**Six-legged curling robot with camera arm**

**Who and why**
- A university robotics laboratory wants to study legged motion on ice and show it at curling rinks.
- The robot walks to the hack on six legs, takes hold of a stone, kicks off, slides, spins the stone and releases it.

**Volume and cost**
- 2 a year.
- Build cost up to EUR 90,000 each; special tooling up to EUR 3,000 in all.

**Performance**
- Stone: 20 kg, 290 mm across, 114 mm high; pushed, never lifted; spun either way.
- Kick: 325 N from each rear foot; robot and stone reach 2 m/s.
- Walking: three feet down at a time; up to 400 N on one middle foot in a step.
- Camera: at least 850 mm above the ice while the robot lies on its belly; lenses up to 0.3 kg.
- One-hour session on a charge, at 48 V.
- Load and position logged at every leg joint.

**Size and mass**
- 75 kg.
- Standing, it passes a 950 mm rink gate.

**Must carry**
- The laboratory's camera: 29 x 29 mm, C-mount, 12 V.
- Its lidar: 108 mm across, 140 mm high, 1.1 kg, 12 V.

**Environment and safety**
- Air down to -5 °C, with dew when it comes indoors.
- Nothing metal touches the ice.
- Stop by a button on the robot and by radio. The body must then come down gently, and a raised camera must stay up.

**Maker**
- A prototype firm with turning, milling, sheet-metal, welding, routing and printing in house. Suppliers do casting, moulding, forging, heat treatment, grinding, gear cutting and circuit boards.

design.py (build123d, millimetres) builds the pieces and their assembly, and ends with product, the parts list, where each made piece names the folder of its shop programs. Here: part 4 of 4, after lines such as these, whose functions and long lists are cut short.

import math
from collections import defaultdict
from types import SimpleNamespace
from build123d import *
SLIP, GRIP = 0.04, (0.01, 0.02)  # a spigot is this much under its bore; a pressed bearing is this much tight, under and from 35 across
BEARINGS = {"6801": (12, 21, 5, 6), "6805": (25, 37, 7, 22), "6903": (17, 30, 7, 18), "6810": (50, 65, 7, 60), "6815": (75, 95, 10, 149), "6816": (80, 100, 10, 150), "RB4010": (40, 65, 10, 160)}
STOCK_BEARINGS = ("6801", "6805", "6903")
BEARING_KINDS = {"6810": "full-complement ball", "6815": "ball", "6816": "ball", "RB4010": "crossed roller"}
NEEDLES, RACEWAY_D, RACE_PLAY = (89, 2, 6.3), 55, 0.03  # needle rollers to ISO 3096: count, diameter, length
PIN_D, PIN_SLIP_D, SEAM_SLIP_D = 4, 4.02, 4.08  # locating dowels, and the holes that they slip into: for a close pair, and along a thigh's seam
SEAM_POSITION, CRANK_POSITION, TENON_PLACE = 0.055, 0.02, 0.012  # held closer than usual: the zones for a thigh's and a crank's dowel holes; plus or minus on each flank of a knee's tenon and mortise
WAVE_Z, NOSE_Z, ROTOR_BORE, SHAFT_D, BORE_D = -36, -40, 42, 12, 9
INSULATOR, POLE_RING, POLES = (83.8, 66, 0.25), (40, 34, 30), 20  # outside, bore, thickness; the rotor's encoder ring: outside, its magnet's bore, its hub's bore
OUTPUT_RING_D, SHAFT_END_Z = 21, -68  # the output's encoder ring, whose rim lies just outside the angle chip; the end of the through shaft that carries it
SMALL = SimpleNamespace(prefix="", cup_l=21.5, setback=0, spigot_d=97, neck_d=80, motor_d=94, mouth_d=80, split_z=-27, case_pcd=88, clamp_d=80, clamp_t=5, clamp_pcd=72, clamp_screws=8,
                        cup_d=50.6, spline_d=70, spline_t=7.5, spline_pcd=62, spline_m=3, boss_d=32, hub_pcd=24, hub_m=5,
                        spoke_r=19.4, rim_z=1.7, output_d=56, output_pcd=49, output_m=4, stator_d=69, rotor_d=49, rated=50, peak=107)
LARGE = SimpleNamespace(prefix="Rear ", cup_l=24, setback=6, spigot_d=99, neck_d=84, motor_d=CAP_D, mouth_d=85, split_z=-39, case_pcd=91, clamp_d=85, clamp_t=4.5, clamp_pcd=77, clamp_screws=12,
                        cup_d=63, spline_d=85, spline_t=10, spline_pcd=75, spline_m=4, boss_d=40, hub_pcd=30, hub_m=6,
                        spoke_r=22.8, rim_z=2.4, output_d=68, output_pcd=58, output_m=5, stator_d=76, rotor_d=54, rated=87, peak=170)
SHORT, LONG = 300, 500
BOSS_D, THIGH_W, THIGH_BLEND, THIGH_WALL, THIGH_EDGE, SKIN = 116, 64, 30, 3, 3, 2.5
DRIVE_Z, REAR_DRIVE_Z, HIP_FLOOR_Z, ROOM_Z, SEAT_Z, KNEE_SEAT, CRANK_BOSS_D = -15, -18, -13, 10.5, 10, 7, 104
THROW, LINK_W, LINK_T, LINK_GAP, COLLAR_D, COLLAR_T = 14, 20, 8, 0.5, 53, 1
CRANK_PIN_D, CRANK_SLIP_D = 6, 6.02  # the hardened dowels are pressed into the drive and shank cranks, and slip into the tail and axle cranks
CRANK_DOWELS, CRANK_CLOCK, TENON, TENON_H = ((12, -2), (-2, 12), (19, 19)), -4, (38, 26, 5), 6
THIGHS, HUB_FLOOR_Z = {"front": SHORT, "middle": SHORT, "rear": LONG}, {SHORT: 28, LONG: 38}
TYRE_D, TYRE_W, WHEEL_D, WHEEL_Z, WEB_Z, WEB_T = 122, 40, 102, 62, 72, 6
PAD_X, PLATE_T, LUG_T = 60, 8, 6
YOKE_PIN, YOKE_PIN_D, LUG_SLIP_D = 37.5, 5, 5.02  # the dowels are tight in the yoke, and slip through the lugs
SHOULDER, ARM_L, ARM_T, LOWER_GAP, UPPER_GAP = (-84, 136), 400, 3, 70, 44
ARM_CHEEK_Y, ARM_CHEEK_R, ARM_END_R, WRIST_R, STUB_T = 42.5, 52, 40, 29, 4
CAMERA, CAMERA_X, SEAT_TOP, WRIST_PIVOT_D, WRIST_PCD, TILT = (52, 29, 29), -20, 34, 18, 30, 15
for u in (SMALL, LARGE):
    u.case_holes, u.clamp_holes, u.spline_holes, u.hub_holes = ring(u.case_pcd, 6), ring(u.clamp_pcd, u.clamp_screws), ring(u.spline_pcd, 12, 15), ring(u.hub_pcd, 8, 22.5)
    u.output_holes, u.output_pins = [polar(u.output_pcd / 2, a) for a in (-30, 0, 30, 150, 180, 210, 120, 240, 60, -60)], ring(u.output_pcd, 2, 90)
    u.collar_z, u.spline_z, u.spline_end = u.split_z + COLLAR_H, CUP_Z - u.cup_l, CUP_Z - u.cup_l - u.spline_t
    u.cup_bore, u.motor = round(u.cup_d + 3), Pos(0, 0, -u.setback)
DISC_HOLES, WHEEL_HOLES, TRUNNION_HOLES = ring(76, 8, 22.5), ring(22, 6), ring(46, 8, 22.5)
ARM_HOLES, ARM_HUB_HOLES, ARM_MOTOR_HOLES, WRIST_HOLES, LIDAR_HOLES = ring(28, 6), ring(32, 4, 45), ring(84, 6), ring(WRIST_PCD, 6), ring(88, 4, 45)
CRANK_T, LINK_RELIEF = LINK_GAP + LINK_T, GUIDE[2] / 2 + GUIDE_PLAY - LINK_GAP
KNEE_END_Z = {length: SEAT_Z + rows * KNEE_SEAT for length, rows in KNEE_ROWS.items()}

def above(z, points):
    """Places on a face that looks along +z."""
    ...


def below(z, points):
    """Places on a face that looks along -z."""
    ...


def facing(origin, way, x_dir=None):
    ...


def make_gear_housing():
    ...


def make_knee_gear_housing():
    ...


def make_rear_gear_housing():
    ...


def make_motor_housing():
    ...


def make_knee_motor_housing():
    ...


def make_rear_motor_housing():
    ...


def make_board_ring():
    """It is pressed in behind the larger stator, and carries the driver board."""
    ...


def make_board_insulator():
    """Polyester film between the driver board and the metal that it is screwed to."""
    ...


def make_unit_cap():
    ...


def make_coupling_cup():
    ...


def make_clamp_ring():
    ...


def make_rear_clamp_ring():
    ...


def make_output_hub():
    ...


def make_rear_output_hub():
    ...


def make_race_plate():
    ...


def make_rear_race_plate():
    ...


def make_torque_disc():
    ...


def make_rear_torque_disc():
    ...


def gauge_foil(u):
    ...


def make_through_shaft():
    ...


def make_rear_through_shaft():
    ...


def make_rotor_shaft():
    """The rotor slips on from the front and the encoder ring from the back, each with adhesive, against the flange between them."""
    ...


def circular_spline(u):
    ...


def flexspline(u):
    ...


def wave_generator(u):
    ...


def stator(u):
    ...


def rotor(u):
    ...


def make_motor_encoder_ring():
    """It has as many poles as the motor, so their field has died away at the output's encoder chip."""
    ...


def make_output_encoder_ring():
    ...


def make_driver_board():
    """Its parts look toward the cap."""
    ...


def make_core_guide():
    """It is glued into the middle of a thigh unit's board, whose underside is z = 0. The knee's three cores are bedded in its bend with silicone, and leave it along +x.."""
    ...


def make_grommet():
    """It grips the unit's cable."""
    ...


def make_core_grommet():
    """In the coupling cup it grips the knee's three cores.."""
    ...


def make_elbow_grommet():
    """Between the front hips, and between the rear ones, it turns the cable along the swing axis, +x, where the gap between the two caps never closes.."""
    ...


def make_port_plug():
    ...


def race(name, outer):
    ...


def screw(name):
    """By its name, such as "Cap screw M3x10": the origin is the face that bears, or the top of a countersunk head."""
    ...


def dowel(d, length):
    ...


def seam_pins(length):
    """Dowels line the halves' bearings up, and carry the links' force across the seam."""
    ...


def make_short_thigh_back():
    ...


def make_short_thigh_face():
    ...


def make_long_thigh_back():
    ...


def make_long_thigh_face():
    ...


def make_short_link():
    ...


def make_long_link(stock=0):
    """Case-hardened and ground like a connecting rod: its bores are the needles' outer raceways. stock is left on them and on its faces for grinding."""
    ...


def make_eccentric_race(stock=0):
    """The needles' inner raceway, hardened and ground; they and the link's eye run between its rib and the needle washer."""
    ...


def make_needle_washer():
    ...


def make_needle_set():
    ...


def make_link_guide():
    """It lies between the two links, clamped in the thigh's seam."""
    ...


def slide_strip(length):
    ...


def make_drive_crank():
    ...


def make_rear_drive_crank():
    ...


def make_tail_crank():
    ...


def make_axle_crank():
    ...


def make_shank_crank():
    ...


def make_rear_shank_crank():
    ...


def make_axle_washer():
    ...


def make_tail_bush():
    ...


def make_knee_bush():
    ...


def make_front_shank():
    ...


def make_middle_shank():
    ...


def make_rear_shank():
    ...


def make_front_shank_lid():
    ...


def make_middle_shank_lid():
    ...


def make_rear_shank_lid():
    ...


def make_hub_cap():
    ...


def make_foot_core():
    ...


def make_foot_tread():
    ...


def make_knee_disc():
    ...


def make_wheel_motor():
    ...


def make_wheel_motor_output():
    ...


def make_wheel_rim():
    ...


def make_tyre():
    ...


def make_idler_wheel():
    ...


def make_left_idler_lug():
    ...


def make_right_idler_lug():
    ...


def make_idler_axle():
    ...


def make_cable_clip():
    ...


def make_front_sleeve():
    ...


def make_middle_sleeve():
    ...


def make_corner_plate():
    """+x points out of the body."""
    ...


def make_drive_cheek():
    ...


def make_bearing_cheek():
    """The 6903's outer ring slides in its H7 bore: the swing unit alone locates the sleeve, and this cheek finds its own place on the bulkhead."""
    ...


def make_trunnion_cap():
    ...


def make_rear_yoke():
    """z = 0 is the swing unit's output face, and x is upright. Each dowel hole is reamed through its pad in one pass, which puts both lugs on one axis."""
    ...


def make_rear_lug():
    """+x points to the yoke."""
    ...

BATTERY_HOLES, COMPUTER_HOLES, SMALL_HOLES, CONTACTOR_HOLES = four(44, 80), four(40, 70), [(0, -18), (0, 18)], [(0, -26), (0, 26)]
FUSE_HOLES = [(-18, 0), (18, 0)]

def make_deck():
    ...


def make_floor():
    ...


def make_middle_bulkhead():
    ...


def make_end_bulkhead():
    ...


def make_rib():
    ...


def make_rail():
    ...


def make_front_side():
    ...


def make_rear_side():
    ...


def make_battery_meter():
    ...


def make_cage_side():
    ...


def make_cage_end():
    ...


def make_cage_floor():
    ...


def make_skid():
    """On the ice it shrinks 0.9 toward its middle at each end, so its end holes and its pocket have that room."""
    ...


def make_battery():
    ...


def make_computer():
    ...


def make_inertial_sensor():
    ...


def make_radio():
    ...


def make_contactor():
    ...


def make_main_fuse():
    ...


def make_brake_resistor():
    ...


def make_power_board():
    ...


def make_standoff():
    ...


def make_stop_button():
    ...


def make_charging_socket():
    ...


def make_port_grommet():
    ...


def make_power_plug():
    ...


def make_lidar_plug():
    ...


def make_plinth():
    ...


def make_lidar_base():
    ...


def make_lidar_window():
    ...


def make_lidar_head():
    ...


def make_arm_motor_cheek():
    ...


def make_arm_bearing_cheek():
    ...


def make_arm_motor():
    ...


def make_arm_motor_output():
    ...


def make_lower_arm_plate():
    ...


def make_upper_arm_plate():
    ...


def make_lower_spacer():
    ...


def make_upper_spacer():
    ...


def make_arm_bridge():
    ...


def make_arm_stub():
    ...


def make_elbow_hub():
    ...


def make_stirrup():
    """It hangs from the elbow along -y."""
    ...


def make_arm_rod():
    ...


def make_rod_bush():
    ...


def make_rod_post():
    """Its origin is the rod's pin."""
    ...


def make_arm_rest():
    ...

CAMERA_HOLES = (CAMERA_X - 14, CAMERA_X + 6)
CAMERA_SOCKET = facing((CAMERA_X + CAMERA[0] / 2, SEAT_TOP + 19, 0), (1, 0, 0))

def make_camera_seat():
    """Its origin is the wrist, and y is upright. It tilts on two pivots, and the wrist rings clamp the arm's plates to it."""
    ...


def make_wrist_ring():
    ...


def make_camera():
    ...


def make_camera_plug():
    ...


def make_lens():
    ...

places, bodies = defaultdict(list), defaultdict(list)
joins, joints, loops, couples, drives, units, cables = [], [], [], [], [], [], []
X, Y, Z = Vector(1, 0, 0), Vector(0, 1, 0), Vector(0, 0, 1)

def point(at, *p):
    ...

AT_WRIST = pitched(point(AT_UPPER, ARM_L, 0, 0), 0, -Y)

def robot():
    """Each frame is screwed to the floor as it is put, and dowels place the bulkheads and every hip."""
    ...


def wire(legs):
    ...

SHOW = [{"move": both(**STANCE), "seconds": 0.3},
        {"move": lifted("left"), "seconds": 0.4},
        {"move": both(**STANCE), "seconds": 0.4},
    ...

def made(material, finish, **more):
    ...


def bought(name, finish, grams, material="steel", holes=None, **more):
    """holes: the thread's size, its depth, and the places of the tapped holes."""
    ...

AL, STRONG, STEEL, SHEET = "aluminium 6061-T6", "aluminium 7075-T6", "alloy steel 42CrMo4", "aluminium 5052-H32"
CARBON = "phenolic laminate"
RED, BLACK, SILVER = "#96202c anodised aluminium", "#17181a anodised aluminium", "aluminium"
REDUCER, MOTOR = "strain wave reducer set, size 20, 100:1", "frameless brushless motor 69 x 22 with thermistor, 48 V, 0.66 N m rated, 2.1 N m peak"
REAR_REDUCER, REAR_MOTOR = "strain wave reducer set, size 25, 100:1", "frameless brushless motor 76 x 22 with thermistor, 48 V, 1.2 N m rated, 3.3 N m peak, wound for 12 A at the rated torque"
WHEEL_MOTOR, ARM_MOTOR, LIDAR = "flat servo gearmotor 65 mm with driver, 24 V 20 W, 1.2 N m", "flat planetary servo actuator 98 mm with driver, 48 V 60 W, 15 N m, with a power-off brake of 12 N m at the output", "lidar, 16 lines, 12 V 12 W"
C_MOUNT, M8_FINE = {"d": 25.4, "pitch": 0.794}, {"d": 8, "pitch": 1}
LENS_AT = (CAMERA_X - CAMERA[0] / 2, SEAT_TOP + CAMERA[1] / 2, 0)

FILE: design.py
PIECES = {
    **{n: made(AL, SILVER) for n in ("Gear housing", "Knee gear housing", "Rear gear housing", "Motor housing", "Knee motor housing", "Rear motor housing", "Board ring", "Unit cap",
                                     "Front sleeve", "Middle sleeve", "Rear lug", "Axle washer", "Arm bridge")},
    **{n: made(STRONG, SILVER) for n in ("Coupling cup", "Clamp ring", "Output hub", "Rear output hub", "Race plate", "Rear race plate", "Rotor shaft",
                                         "Short link", "Drive crank", "Rear drive crank", "Tail crank", "Axle crank", "Shank crank", "Rear shank crank")},
    **{n: made(STEEL, "nickel") for n in ("Torque disc", "Rear torque disc", "Through shaft", "Rear through shaft", "Rear clamp ring")},
    **{n: made(STRONG, RED) for n in ("Short thigh back", "Short thigh face", "Long thigh back", "Long thigh face")},
    **{n: made(AL, RED) for n in ("Front side", "Rear side", "Middle bulkhead", "End bulkhead", "Rail")},
    **{n: made(STRONG, BLACK) for n in ("Front shank", "Middle shank", "Rear shank", "Rear yoke", "Idler axle", "Arm rod", "Arm stub")},
    **{n: made(AL, BLACK) for n in ("Front shank lid", "Middle shank lid", "Rear shank lid", "Corner plate", "Drive cheek", "Bearing cheek", "Trunnion cap", "Rib", "Deck", "Floor", "Cage side", "Cage end", "Cage floor",
                                    "Arm motor cheek", "Arm bearing cheek", "Lower spacer", "Upper spacer", "Elbow hub", "Rod post", "Camera seat", "Wrist ring", "Hub cap")},
    **{n: made("PA12", "#17181a plastic") for n in ("Foot core", "Wheel rim", "Left idler lug", "Right idler lug")},
    **{n: made("acetal (POM)", "#17181a plastic") for n in ("Plinth", "Arm rest")},
    **{n: made(CARBON, "#232427 plastic") for n in ("Lower arm plate", "Upper arm plate")},
    **{n: made("FR4", "green") for n in ("Driver board", "Power board")},
    "Stirrup": made(SHEET, BLACK),
    "Link guide": made("phosphor bronze", "phosphor bronze"),
    "Foot tread": made("rubber NR", "black rubber"),
    "Knee disc": made("PTFE", "white plastic"),
    "Skid": made("HDPE", "white plastic"),
    "Long link": made("case-hardening steel 16MnCr5", "blackened steel"),
    "Eccentric race": made("bearing steel 100Cr6", "steel"),
    "Needle washer": made("spring steel", "steel"),
    "Board insulator": made("PET", "white plastic"),
    "Core guide": made("PA12", "#17181a plastic"),
    "Circular spline": bought(REDUCER, "steel", 98), "Flexspline": bought(REDUCER, "steel", 49), "Wave generator": bought(REDUCER, "steel", 104),
    "Stator": bought(MOTOR, "copper", 165), "Rotor": bought(MOTOR, "blackened steel", 55),
    "Rear circular spline": bought(REAR_REDUCER, "steel", 180), "Rear flexspline": bought(REAR_REDUCER, "steel", 73), "Rear wave generator": bought(REAR_REDUCER, "steel", 175),
    "Rear stator": bought(REAR_MOTOR, "copper", 245), "Rear rotor": bought(REAR_MOTOR, "blackened steel", 85),
    "Motor encoder ring": bought(f"axial magnetic encoder ring, {POLES} poles, on an aluminium hub, 40 x 30", "blackened steel", 6, "aluminium"),
    "Output encoder ring": bought(f"absolute magnetic encoder ring {OUTPUT_RING_D} x {SHAFT_D}, N42SH, magnetised across its diameter", "blackened steel", 6.5),
    "Gauge foil": bought("strain gauge bridge on foil 41 mm, 350 ohm", "#c8862c plastic", 0.2, "polyimide"),
    "Rear gauge foil": bought("strain gauge bridge on foil 48 mm, 350 ohm", "#c8862c plastic", 0.2, "polyimide"),
    "Grommet": bought("rubber strain-relief grommet for a 14 hole and 7 mm cable", "black rubber", 0.5, "rubber"),
    "Core grommet": bought("rubber strain-relief grommet for a 14 hole and 4.5 mm cable", "black rubber", 0.7, "rubber"),
    "Elbow grommet": bought("right-angle rubber strain-relief grommet for a 14 hole and 7 mm cable", "black rubber", 2, "rubber"),
    "Port plug": bought("rubber blanking plug for a 14 hole", "black rubber", 1, "rubber"),
    "Port grommet": bought("rubber grommet for a 22 hole", "black rubber", 1, "rubber"),
    "Wheel motor": bought(WHEEL_MOTOR, BLACK, 260, "aluminium"),
    "Wheel motor output": bought(WHEEL_MOTOR, "steel", 50, holes=(3, 5.5, above(WEB_Z, WHEEL_HOLES))),
    "Tyre": bought("model car tyre 122 x 39", "black rubber", 110, "rubber"),
    "Idler wheel": bought("rubber-tyred nylon wheel 64 x 26, plain bore 8", "black rubber", 45, "PA6"),
    "Cable clip": bought("nylon P-clip for 6 mm cable", "black plastic", 1, "PA6"),
    "Tail bush": bought("steel-backed PTFE plain bush 40 x 44 x 5", "steel", 10),
    "Slide strip": bought("steel-backed PTFE slide strip 46 x 8 x 0.75", "grey plastic", 2),
    "Long slide strip": bought("steel-backed PTFE slide strip 46 x 8 x 3", "grey plastic", 8.4),
    "Needle set": bought("full set of {} needle rollers {} x {}, ISO 3096, in grease".format(*NEEDLES), "steel", 14),
    "Dowel 6x12": bought("hardened dowel pin ISO 8734, 6 x 12, m6", "steel", 2.6),
    "Knee bush": bought("steel-backed PTFE flanged bush 20 x 23 x 11.5, flange 30", "steel", 11),
    "Charging socket": bought("snap-in charging socket 16 mm with shutter, 58 V 5 A", "black plastic", 8, "PA6"),
    "Rod bush": bought("polymer plain bush 8 x 10 x 8", "grey plastic", 0.4, "PA6"),
    "Standoff": bought("hexagon standoff M3 x 12, tapped through", "brass", 2, "brass", (3, 12, [Pos(0, 0, 12)])),
    "Arm motor": bought(ARM_MOTOR, BLACK, 610, "aluminium", (4, 7, below(0, ARM_MOTOR_HOLES))),
    "Arm motor output": bought(ARM_MOTOR, "blackened steel", 120, holes=(3, 8, below(LOWER_GAP / 2 + ARM_T - ARM_CHEEK_Y - PLATE_T, ARM_HOLES))),
    "Battery": bought("lithium-ion pack 48 V 14 Ah, 60 A, with protection board, thermistor and fused charging lead", "#2a4f9a plastic", 3700, "plastic", (4, 9, below(0, BATTERY_HOLES))),
    "Computer": bought("fanless computer with CAN ports, 24 V 40 W", "dark grey paint", 1100, "aluminium", (4, 9, below(0, COMPUTER_HOLES))),
    "Contactor": bought("sealed contactor 48 V 100 A, coil 24 V", "black plastic", 190, "plastic", (4, 9, below(0, CONTACTOR_HOLES))),
    "Main fuse": bought("bolt-down fuse BF1, 58 V 60 A, in its holder with M5 studs", "black plastic", 45, "plastic", (4, 9, below(0, FUSE_HOLES))),
    "Brake resistor": bought("aluminium-housed brake resistor, 3.3 ohm, 500 J a pulse", SILVER, 40, "aluminium", (3, 9, below(0, SMALL_HOLES))),
    "Inertial sensor": bought("inertial measurement unit, 12 V 1 W", "orange paint", 70, "aluminium", (3, 9, below(0, SMALL_HOLES))),
    "Radio": bought("wireless unit with radio stop relay, 12 V 3 W", "white plastic", 70, "plastic", (3, 9, below(0, SMALL_HOLES))),
    "Battery meter": bought("snap-in battery meter, 48 V 0.2 W", "black plastic", 22, "ABS"),
    "Stop button": bought("latching stop button 16 mm, 24 V 3 A, snap-in", "red plastic", 20, "PA6"),
    "Power plug": bought("XT90 plug pair, 90 A", "#e2b21c plastic", 16, "PA6"),
    "Lidar plug": bought("in-line circular plug pair, 8 poles", "steel", 45, "brass"),
    "Lidar base": bought(LIDAR, SILVER, 250, "aluminium", (4, 7, below(0, LIDAR_HOLES))), "Lidar window": bought(LIDAR, "#14509e plastic", 400, "PC"), "Lidar head": bought(LIDAR, SILVER, 450, "aluminium"),
    "Camera": bought("industrial camera 29 x 29, C-mount, 12 V 3 W", "#f0661c paint", 90, "aluminium", (3, 6, [facing((x, SEAT_TOP, 0), -Y) for x in CAMERA_HOLES])),
    "Camera plug": bought("M8 cable plug, 8 poles", "black plastic", 8, "brass", threads=[{"male": True, **M8_FINE, "from": [0, 0, 0], "to": [0, 0, -5]}]),
    "Lens": bought("C-mount lens 25 mm", BLACK, 70, "aluminium", threads=[{"male": True, **C_MOUNT, "from": [0, 0, 0], "to": [0, 0, -4]}]),
}
PIECES["Camera"]["threads"] += [{"male": False, **C_MOUNT, "from": LENS_AT, "to": (LENS_AT[0] + 5, *LENS_AT[1:])},
                                {"male": False, **M8_FINE, "from": point(CAMERA_SOCKET, 0, 0, 0), "to": point(CAMERA_SOCKET, 0, 0, -6)}]


def entry(name):
    """A piece's entry in the product."""
    kind, size = name.split()[0], name.split()[-1]
    if name in PIECES:
        return PIECES[name] if "bought" in PIECES[name] else {"folder": name.lower().replace(" ", "_"), **PIECES[name]}
    if kind == "Dowel":
        return {"bought": f"ISO2338 {size}"}
    if kind == "Bearing":
        size = name.split()[1]
        bore, outside, width, grams = BEARINGS[size]
        if size in STOCK_BEARINGS:
            return {"bought": f"BEARING {size}"}
        return bought(f"sealed {BEARING_KINDS[size]} bearing {size}, {bore} x {outside} x {width}", "steel", grams * (0.6 if "outer" in name else 0.4))
    return {"bought": {"Cap": "ISO4762", "Button": "ISO7380", "Countersunk": "ISO10642"}[kind] + f" {size}", "finish": "blackened steel"}


def thigh_limits(length, back):
    """The seam's dowel holes are reamed in one set-up with the bearing seats, and measured from the seam and those seats."""
    way = -1 if back else 1
    return {"datums": [[length / 2, THIGH_W / 2 - 1, 0], [0, 0, way * (ROOM_Z + 2)], [length, 0, way * (ROOM_Z + 4)]],
            "features": [{"at": [round(x, 3), round(y, 3), way * PIN_D], "size": "H7", "position": SEAM_POSITION} for x, y in seam_pins(length)]}


def crank_limits(more=()):
    """A crank's dowels carry torque both ways, so they have next to no play: their holes are reamed in one set-up with the eccentric, and measured from it."""
    holes = [[x, y, -CRANK_T / 2] for x, y in CRANK_DOWELS]
    return {"datums": [[2 * THROW, 0, 0], [THROW + BEARINGS["6810"][0] / 2, 0, -CRANK_T / 2], holes[-1]],
            "features": [*({"at": at, "size": "H7", "position": CRANK_POSITION} for at in holes), *more]}


def flanks(x, y, z):
    """The four flanks of a tenon or mortise of x by y, which carry the knee's torque, are finished in one pass and gauged."""
    return [{"at": [a * x / 2, b * y / 2, z], "place": TENON_PLACE} for a, b in ((1, 0), (-1, 0), (0, 1), (0, -1))]


TOLERANCES = {
    **{f"{size} thigh {half}": thigh_limits(length, half == "back") for size, length in (("Short", SHORT), ("Long", LONG)) for half in ("back", "face")},
    **{f"{kind.title()} shank": {"features": flanks(*TENON[:2], KNEE_END_Z[length] + TENON_H / 2)} for kind, length in THIGHS.items()},
    **{name: crank_limits() for name in ("Drive crank", "Rear drive crank", "Tail crank", "Axle crank")},
    **{name: crank_limits(flanks(TENON[1] - SLIP, TENON[0] - SLIP, -KNEE_END_Z[length] - TENON_H / 2)) for name, length in (("Shank crank", SHORT), ("Rear shank crank", LONG))},
}


def copies(name, piece=None):
    """All copies of a piece; a screw is made from its name."""
    piece = piece or screw(name)
    return [piece.moved(at) for at in places[name]]


if __name__ == "__main__":
    whole, legs = robot()
    wire(legs)
    assembly = Compound(children=[
        *copies("Floor", make_floor()),  # Floor
        *copies("Charging socket", make_charging_socket()),  # Charging socket
        *copies("Port grommet", make_port_grommet()),  # Port grommet
        *copies("Middle bulkhead", make_middle_bulkhead()),  # Middle bulkhead
        *copies("End bulkhead", make_end_bulkhead()),  # End bulkhead
        *copies("Corner plate", make_corner_plate()),  # Corner plate
        *copies("Gear housing", make_gear_housing()),  # Gear housing
        *copies("Clamp ring", make_clamp_ring()),  # Clamp ring
        *copies("Output hub", make_output_hub()),  # Output hub
        *copies("Race plate", make_race_plate()),  # Race plate
        *copies("Flexspline", flexspline(SMALL)),  # Flexspline
        *copies("Through shaft", make_through_shaft()),  # Through shaft
        *copies("Torque disc", make_torque_disc()),  # Torque disc
        *copies("Gauge foil", gauge_foil(SMALL)),  # Gauge foil
        *copies("Circular spline", circular_spline(SMALL)),  # Circular spline
        *copies("Motor housing", make_motor_housing()),  # Motor housing
        *copies("Stator", stator(SMALL)),  # Stator
        *copies("Rotor shaft", make_rotor_shaft()),  # Rotor shaft
        *copies("Rotor", rotor(SMALL)),  # Rotor
        *copies("Motor encoder ring", make_motor_encoder_ring()),  # Motor encoder ring
        *copies("Wave generator", wave_generator(SMALL)),  # Wave generator
        *copies("Output encoder ring", make_output_encoder_ring()),  # Output encoder ring
        *copies("Driver board", make_driver_board()),  # Driver board
        *copies("Board insulator", make_board_insulator()),  # Board insulator
        *copies("Core guide", make_core_guide()),  # Core guide
        *copies("Core grommet", make_core_grommet()),  # Core grommet
        *copies("Unit cap", make_unit_cap()),  # Unit cap
        *copies("Grommet", make_grommet()),  # Grommet
        *copies("Elbow grommet", make_elbow_grommet()),  # Elbow grommet
        *copies("Port plug", make_port_plug()),  # Port plug
        *copies("Front sleeve", make_front_sleeve()),  # Front sleeve
        *copies("Coupling cup", make_coupling_cup()),  # Coupling cup
        *copies("Knee gear housing", make_knee_gear_housing()),  # Knee gear housing
        *copies("Knee motor housing", make_knee_motor_housing()),  # Knee motor housing
        *copies("Short thigh back", make_short_thigh_back()),  # Short thigh back
        *copies("Knee bush", make_knee_bush()),  # Knee bush
        *copies("Drive crank", make_drive_crank()),  # Drive crank
        *copies("Axle crank", make_axle_crank()),  # Axle crank
        *copies("Short link", make_short_link()),  # Short link
        *copies("Link guide", make_link_guide()),  # Link guide
        *copies("Slide strip", slide_strip(SHORT)),  # Slide strip
        *copies("Tail crank", make_tail_crank()),  # Tail crank
        *copies("Shank crank", make_shank_crank()),  # Shank crank
        *copies("Short thigh face", make_short_thigh_face()),  # Short thigh face
        *copies("Tail bush", make_tail_bush()),  # Tail bush
        *copies("Axle washer", make_axle_washer()),  # Axle washer
        *copies("Front shank", make_front_shank()),  # Front shank
        *copies("Front shank lid", make_front_shank_lid()),  # Front shank lid
        *copies("Foot core", make_foot_core()),  # Foot core
        *copies("Foot tread", make_foot_tread()),  # Foot tread
        *copies("Wheel motor", make_wheel_motor()),  # Wheel motor
        *copies("Wheel motor output", make_wheel_motor_output()),  # Wheel motor output
        *copies("Wheel rim", make_wheel_rim()),  # Wheel rim
        *copies("Tyre", make_tyre()),  # Tyre
        *copies("Left idler lug", make_left_idler_lug()),  # Left idler lug
        *copies("Idler wheel", make_idler_wheel()),  # Idler wheel
        *copies("Idler axle", make_idler_axle()),  # Idler axle
        *copies("Cable clip", make_cable_clip()),  # Cable clip
        *copies("Right idler lug", make_right_idler_lug()),  # Right idler lug
        *copies("Drive cheek", make_drive_cheek()),  # Drive cheek
        *copies("Middle sleeve", make_middle_sleeve()),  # Middle sleeve
        *copies("Bearing cheek", make_bearing_cheek()),  # Bearing cheek
        *copies("Trunnion cap", make_trunnion_cap()),  # Trunnion cap
        *copies("Middle shank", make_middle_shank()),  # Middle shank
        *copies("Middle shank lid", make_middle_shank_lid()),  # Middle shank lid
        *copies("Knee disc", make_knee_disc()),  # Knee disc
        *copies("Rear yoke", make_rear_yoke()),  # Rear yoke
        *copies("Rear lug", make_rear_lug()),  # Rear lug
        *copies("Rear gear housing", make_rear_gear_housing()),  # Rear gear housing
        *copies("Rear clamp ring", make_rear_clamp_ring()),  # Rear clamp ring
        *copies("Rear output hub", make_rear_output_hub()),  # Rear output hub
        *copies("Rear race plate", make_rear_race_plate()),  # Rear race plate
        *copies("Rear through shaft", make_rear_through_shaft()),  # Rear through shaft
        *copies("Rear torque disc", make_rear_torque_disc()),  # Rear torque disc
        *copies("Rear motor housing", make_rear_motor_housing()),  # Rear motor housing
        *copies("Board ring", make_board_ring()),  # Board ring
        *copies("Rear flexspline", flexspline(LARGE)),  # Rear flexspline
        *copies("Rear gauge foil", gauge_foil(LARGE)),  # Rear gauge foil
        *copies("Rear circular spline", circular_spline(LARGE)),  # Rear circular spline
        *copies("Rear stator", stator(LARGE)),  # Rear stator
        *copies("Rear rotor", rotor(LARGE)),  # Rear rotor
        *copies("Rear wave generator", wave_generator(LARGE)),  # Rear wave generator
        *copies("Rear drive crank", make_rear_drive_crank()),  # Rear drive crank
        *copies("Long thigh face", make_long_thigh_face()),  # Long thigh face
        *copies("Long link", make_long_link()),  # Long link
        *copies("Eccentric race", make_eccentric_race()),  # Eccentric race
        *copies("Needle set", make_needle_set()),  # Needle set
        *copies("Needle washer", make_needle_washer()),  # Needle washer
        *copies("Long slide strip", slide_strip(LONG)),  # Long slide strip
        *copies("Rear shank crank", make_rear_shank_crank()),  # Rear shank crank

        *copies("Long thigh back", make_long_thigh_back()),  # Long thigh back
        *copies("Rear shank", make_rear_shank()),  # Rear shank
        *copies("Rear shank lid", make_rear_shank_lid()),  # Rear shank lid
        *copies("Hub cap", make_hub_cap()),  # Hub cap
        *copies("Rib", make_rib()),  # Rib
        *copies("Front side", make_front_side()),  # Front side
        *copies("Battery meter", make_battery_meter()),  # Battery meter
        *copies("Rear side", make_rear_side()),  # Rear side
        *copies("Rail", make_rail()),  # Rail
        *copies("Battery", make_battery()),  # Battery
        *copies("Computer", make_computer()),  # Computer
        *copies("Contactor", make_contactor()),  # Contactor
        *copies("Main fuse", make_main_fuse()),  # Main fuse
        *copies("Brake resistor", make_brake_resistor()),  # Brake resistor
        *copies("Inertial sensor", make_inertial_sensor()),  # Inertial sensor
        *copies("Standoff", make_standoff()),  # Standoff
        *copies("Power board", make_power_board()),  # Power board
        *copies("Cage side", make_cage_side()),  # Cage side
        *copies("Cage end", make_cage_end()),  # Cage end
        *copies("Cage floor", make_cage_floor()),  # Cage floor
        *copies("Skid", make_skid()),  # Skid
        *copies("Deck", make_deck()),  # Deck
        *copies("Arm rest", make_arm_rest()),  # Arm rest
        *copies("Arm motor cheek", make_arm_motor_cheek()),  # Arm motor cheek
        *copies("Arm motor", make_arm_motor()),  # Arm motor
        *copies("Arm motor output", make_arm_motor_output()),  # Arm motor output
        *copies("Lower arm plate", make_lower_arm_plate()),  # Lower arm plate
        *copies("Lower spacer", make_lower_spacer()),  # Lower spacer
        *copies("Arm bridge", make_arm_bridge()),  # Arm bridge
        *copies("Arm stub", make_arm_stub()),  # Arm stub
        *copies("Arm rod", make_arm_rod()),  # Arm rod
        *copies("Rod bush", make_rod_bush()),  # Rod bush
        *copies("Rod post", make_rod_post()),  # Rod post
        *copies("Camera seat", make_camera_seat()),  # Camera seat
        *copies("Camera", make_camera()),  # Camera
        *copies("Lens", make_lens()),  # Lens
        *copies("Camera plug", make_camera_plug()),  # Camera plug
        *copies("Elbow hub", make_elbow_hub()),  # Elbow hub
        *copies("Upper arm plate", make_upper_arm_plate()),  # Upper arm plate
        *copies("Upper spacer", make_upper_spacer()),  # Upper spacer
        *copies("Wrist ring", make_wrist_ring()),  # Wrist ring
        *copies("Stirrup", make_stirrup()),  # Stirrup
        *copies("Arm bearing cheek", make_arm_bearing_cheek()),  # Arm bearing cheek
        *copies("Radio", make_radio()),  # Radio
        *copies("Plinth", make_plinth()),  # Plinth
        *copies("Lidar base", make_lidar_base()),  # Lidar base
        *copies("Lidar window", make_lidar_window()),  # Lidar window
        *copies("Lidar head", make_lidar_head()),  # Lidar head
        *copies("Stop button", make_stop_button()),  # Stop button
        *copies("Power plug", make_power_plug()),  # Power plug
        *copies("Lidar plug", make_lidar_plug()),  # Lidar plug
        *copies("Bearing RB4010 inner ring", race("RB4010", outer=False)),  # Bearing RB4010 inner ring
        *copies("Bearing RB4010 outer ring", race("RB4010", outer=True)),  # Bearing RB4010 outer ring
        *copies("Bearing 6805 inner ring", race("6805", outer=False)),  # Bearing 6805 inner ring
        *copies("Bearing 6805 outer ring", race("6805", outer=True)),  # Bearing 6805 outer ring
        *copies("Bearing 6801 inner ring", race("6801", outer=False)),  # Bearing 6801 inner ring
        *copies("Bearing 6801 outer ring", race("6801", outer=True)),  # Bearing 6801 outer ring
        *copies("Bearing 6816 inner ring", race("6816", outer=False)),  # Bearing 6816 inner ring
        *copies("Bearing 6816 outer ring", race("6816", outer=True)),  # Bearing 6816 outer ring
        *copies("Bearing 6810 inner ring", race("6810", outer=False)),  # Bearing 6810 inner ring
        *copies("Bearing 6810 outer ring", race("6810", outer=True)),  # Bearing 6810 outer ring
        *copies("Bearing 6815 inner ring", race("6815", outer=False)),  # Bearing 6815 inner ring
        *copies("Bearing 6815 outer ring", race("6815", outer=True)),  # Bearing 6815 outer ring
        *copies("Bearing 6903 inner ring", race("6903", outer=False)),  # Bearing 6903 inner ring
        *copies("Bearing 6903 outer ring", race("6903", outer=True)),  # Bearing 6903 outer ring
        *copies("Dowel 4x8", dowel(PIN_D, 8)),  # Dowel 4x8
        *copies("Dowel 4x16", dowel(PIN_D, 16)),  # Dowel 4x16
        *copies("Dowel 5x24", dowel(YOKE_PIN_D, 24)),  # Dowel 5x24
        *copies("Dowel 6x12", dowel(CRANK_PIN_D + GRIP[0], 12)),  # Dowel 6x12
        *copies("Dowel 8x20", dowel(8, 20)),  # Dowel 8x20
        *copies("Button screw M2.5x6"),  # Button screw M2.5x6
        *copies("Button screw M3x10"),  # Button screw M3x10
        *copies("Button screw M3x6"),  # Button screw M3x6
        *copies("Button screw M3x8"),  # Button screw M3x8
        *copies("Button screw M4x10"),  # Button screw M4x10
        *copies("Button screw M4x16"),  # Button screw M4x16
        *copies("Cap screw M2.5x16"),  # Cap screw M2.5x16
        *copies("Cap screw M2.5x20"),  # Cap screw M2.5x20
        *copies("Cap screw M2.5x6"),  # Cap screw M2.5x6
        *copies("Cap screw M3x10"),  # Cap screw M3x10
        *copies("Cap screw M3x12"),  # Cap screw M3x12
        *copies("Cap screw M3x16"),  # Cap screw M3x16
        *copies("Cap screw M3x8"),  # Cap screw M3x8
        *copies("Cap screw M4x10"),  # Cap screw M4x10
        *copies("Cap screw M4x14"),  # Cap screw M4x14
        *copies("Cap screw M4x16"),  # Cap screw M4x16
        *copies("Cap screw M4x25"),  # Cap screw M4x25
        *copies("Cap screw M4x35"),  # Cap screw M4x35
        *copies("Cap screw M5x10"),  # Cap screw M5x10
        *copies("Cap screw M5x16"),  # Cap screw M5x16
        *copies("Cap screw M5x25"),  # Cap screw M5x25
        *copies("Cap screw M6x20"),  # Cap screw M6x20
        *copies("Cap screw M6x25"),  # Cap screw M6x25
        *copies("Cap screw M6x35"),  # Cap screw M6x35
        *copies("Cap screw M6x45"),  # Cap screw M6x45
        *copies("Countersunk screw M4x10"),  # Countersunk screw M4x10
        *copies("Countersunk screw M4x12"),  # Countersunk screw M4x12
        *copies("Countersunk screw M4x14"),  # Countersunk screw M4x14
        *copies("Countersunk screw M4x16"),  # Countersunk screw M4x16
        *copies("Countersunk screw M4x8"),  # Countersunk screw M4x8
        *copies("Countersunk screw M5x10"),  # Countersunk screw M5x10
        *copies("Countersunk screw M5x14"),  # Countersunk screw M5x14
    ])

    product = {
        "name": "Six-legged curling robot",
        "yearly": 2,
        "pieces": {name: entry(name) for name in places},
        "bodies": dict(bodies),
        # Screws in metal go in with thread locker; only their threads are listed
        "joins": joins,
        "joints": joints,
        "loops": loops,
        "couples": couples,
        "drives": drives,
        "tools": [{"on": "Camera seat-1", "at": point(AT_WRIST, *LENS_AT), "payload_kg": 0.3}],
        "balances": True,
        # Rails: 48 V battery, 60 A, through its bolted 60 A fuse and the XT90 key on the deck; each has its own plug on the power board.
        #   48 V bus: behind the contactor; leg fuses of 20 A, and of 30 A at the rear. A kick draws about 50 A for some tenths of a second. Over 57 V a chopper switches the brake resistor on.
        #     The arm motor hangs on it too: 2.5 A at its peak, through a 5 A fuse and a 10 A plug.
        #   48 V logic, 1 A, from the battery: the 18 drivers' controllers, 0.45 A, and the battery meters.
        #   24 V, 5 A, from the battery: computer 1.7 A, contactor coil. 12 V, 5 A: lidar, camera, inertial sensor and radio, 1.6 A, passed on at the computer.
        #   24 V, 5 A, from the bus: two wheel motors, 2 A each at their peak; over 27 V a clamp takes their braking energy. Arm and wheels have their own drivers, on the third CAN bus.
        # The 14 unit cables of 7 mm carry 2 x 1.5 mm2, logic, RUN, and CAN out and back; cores in one jacket are drawn as one cable
        #   Each is soldered into its unit before the cap goes on, and ends in an XT30 and a signal plug of its own, which pass the floor's grommets. Each side has one terminated CAN bus.
        # Each of the 18 leg motors (7 A rated and 17 A peak, rms in a phase; the large ones 12 and 25 A) is soldered, with its thermistor, to the driver board in its unit. That board reads
        #   both encoder rings with its own sensors, and the torque gauges by a flat lead through the hollow shaft. Front and middle knee units are fed from the thigh unit's board.
        # The stop button, the radio's stop relay and the computer's enable lie in series; any of them opens the contactor and the precharge, and drops RUN. The drivers then
        #   short their windings, and the body sinks onto its skid; how fast isn't worked out yet, and their logic still lacks its buffer. The arm's brake is worked by its own driver, and closes as the bus falls. The legs have no brakes, and there are no fans.
        #   The pack is charged in place, through the socket in the deck.
        # The bundles are tied behind the grommets of deck and floor as their cord grips; the ties are left out
        "cables": cables,
        "order": whole.steps,
        "tolerances": TOLERANCES,
        "show": SHOW,
        "spec": {"grams": 75000, "volts": 48,  # loads: a middle foot in a tripod, and a rear foot in the kick
                 "loads": [{"on": "Foot tread-3", "newtons": 400, "way": [0, 0, 1]}, {"on": "Foot tread-5", "newtons": 325, "way": [-1, 0, 0]}]},
    }
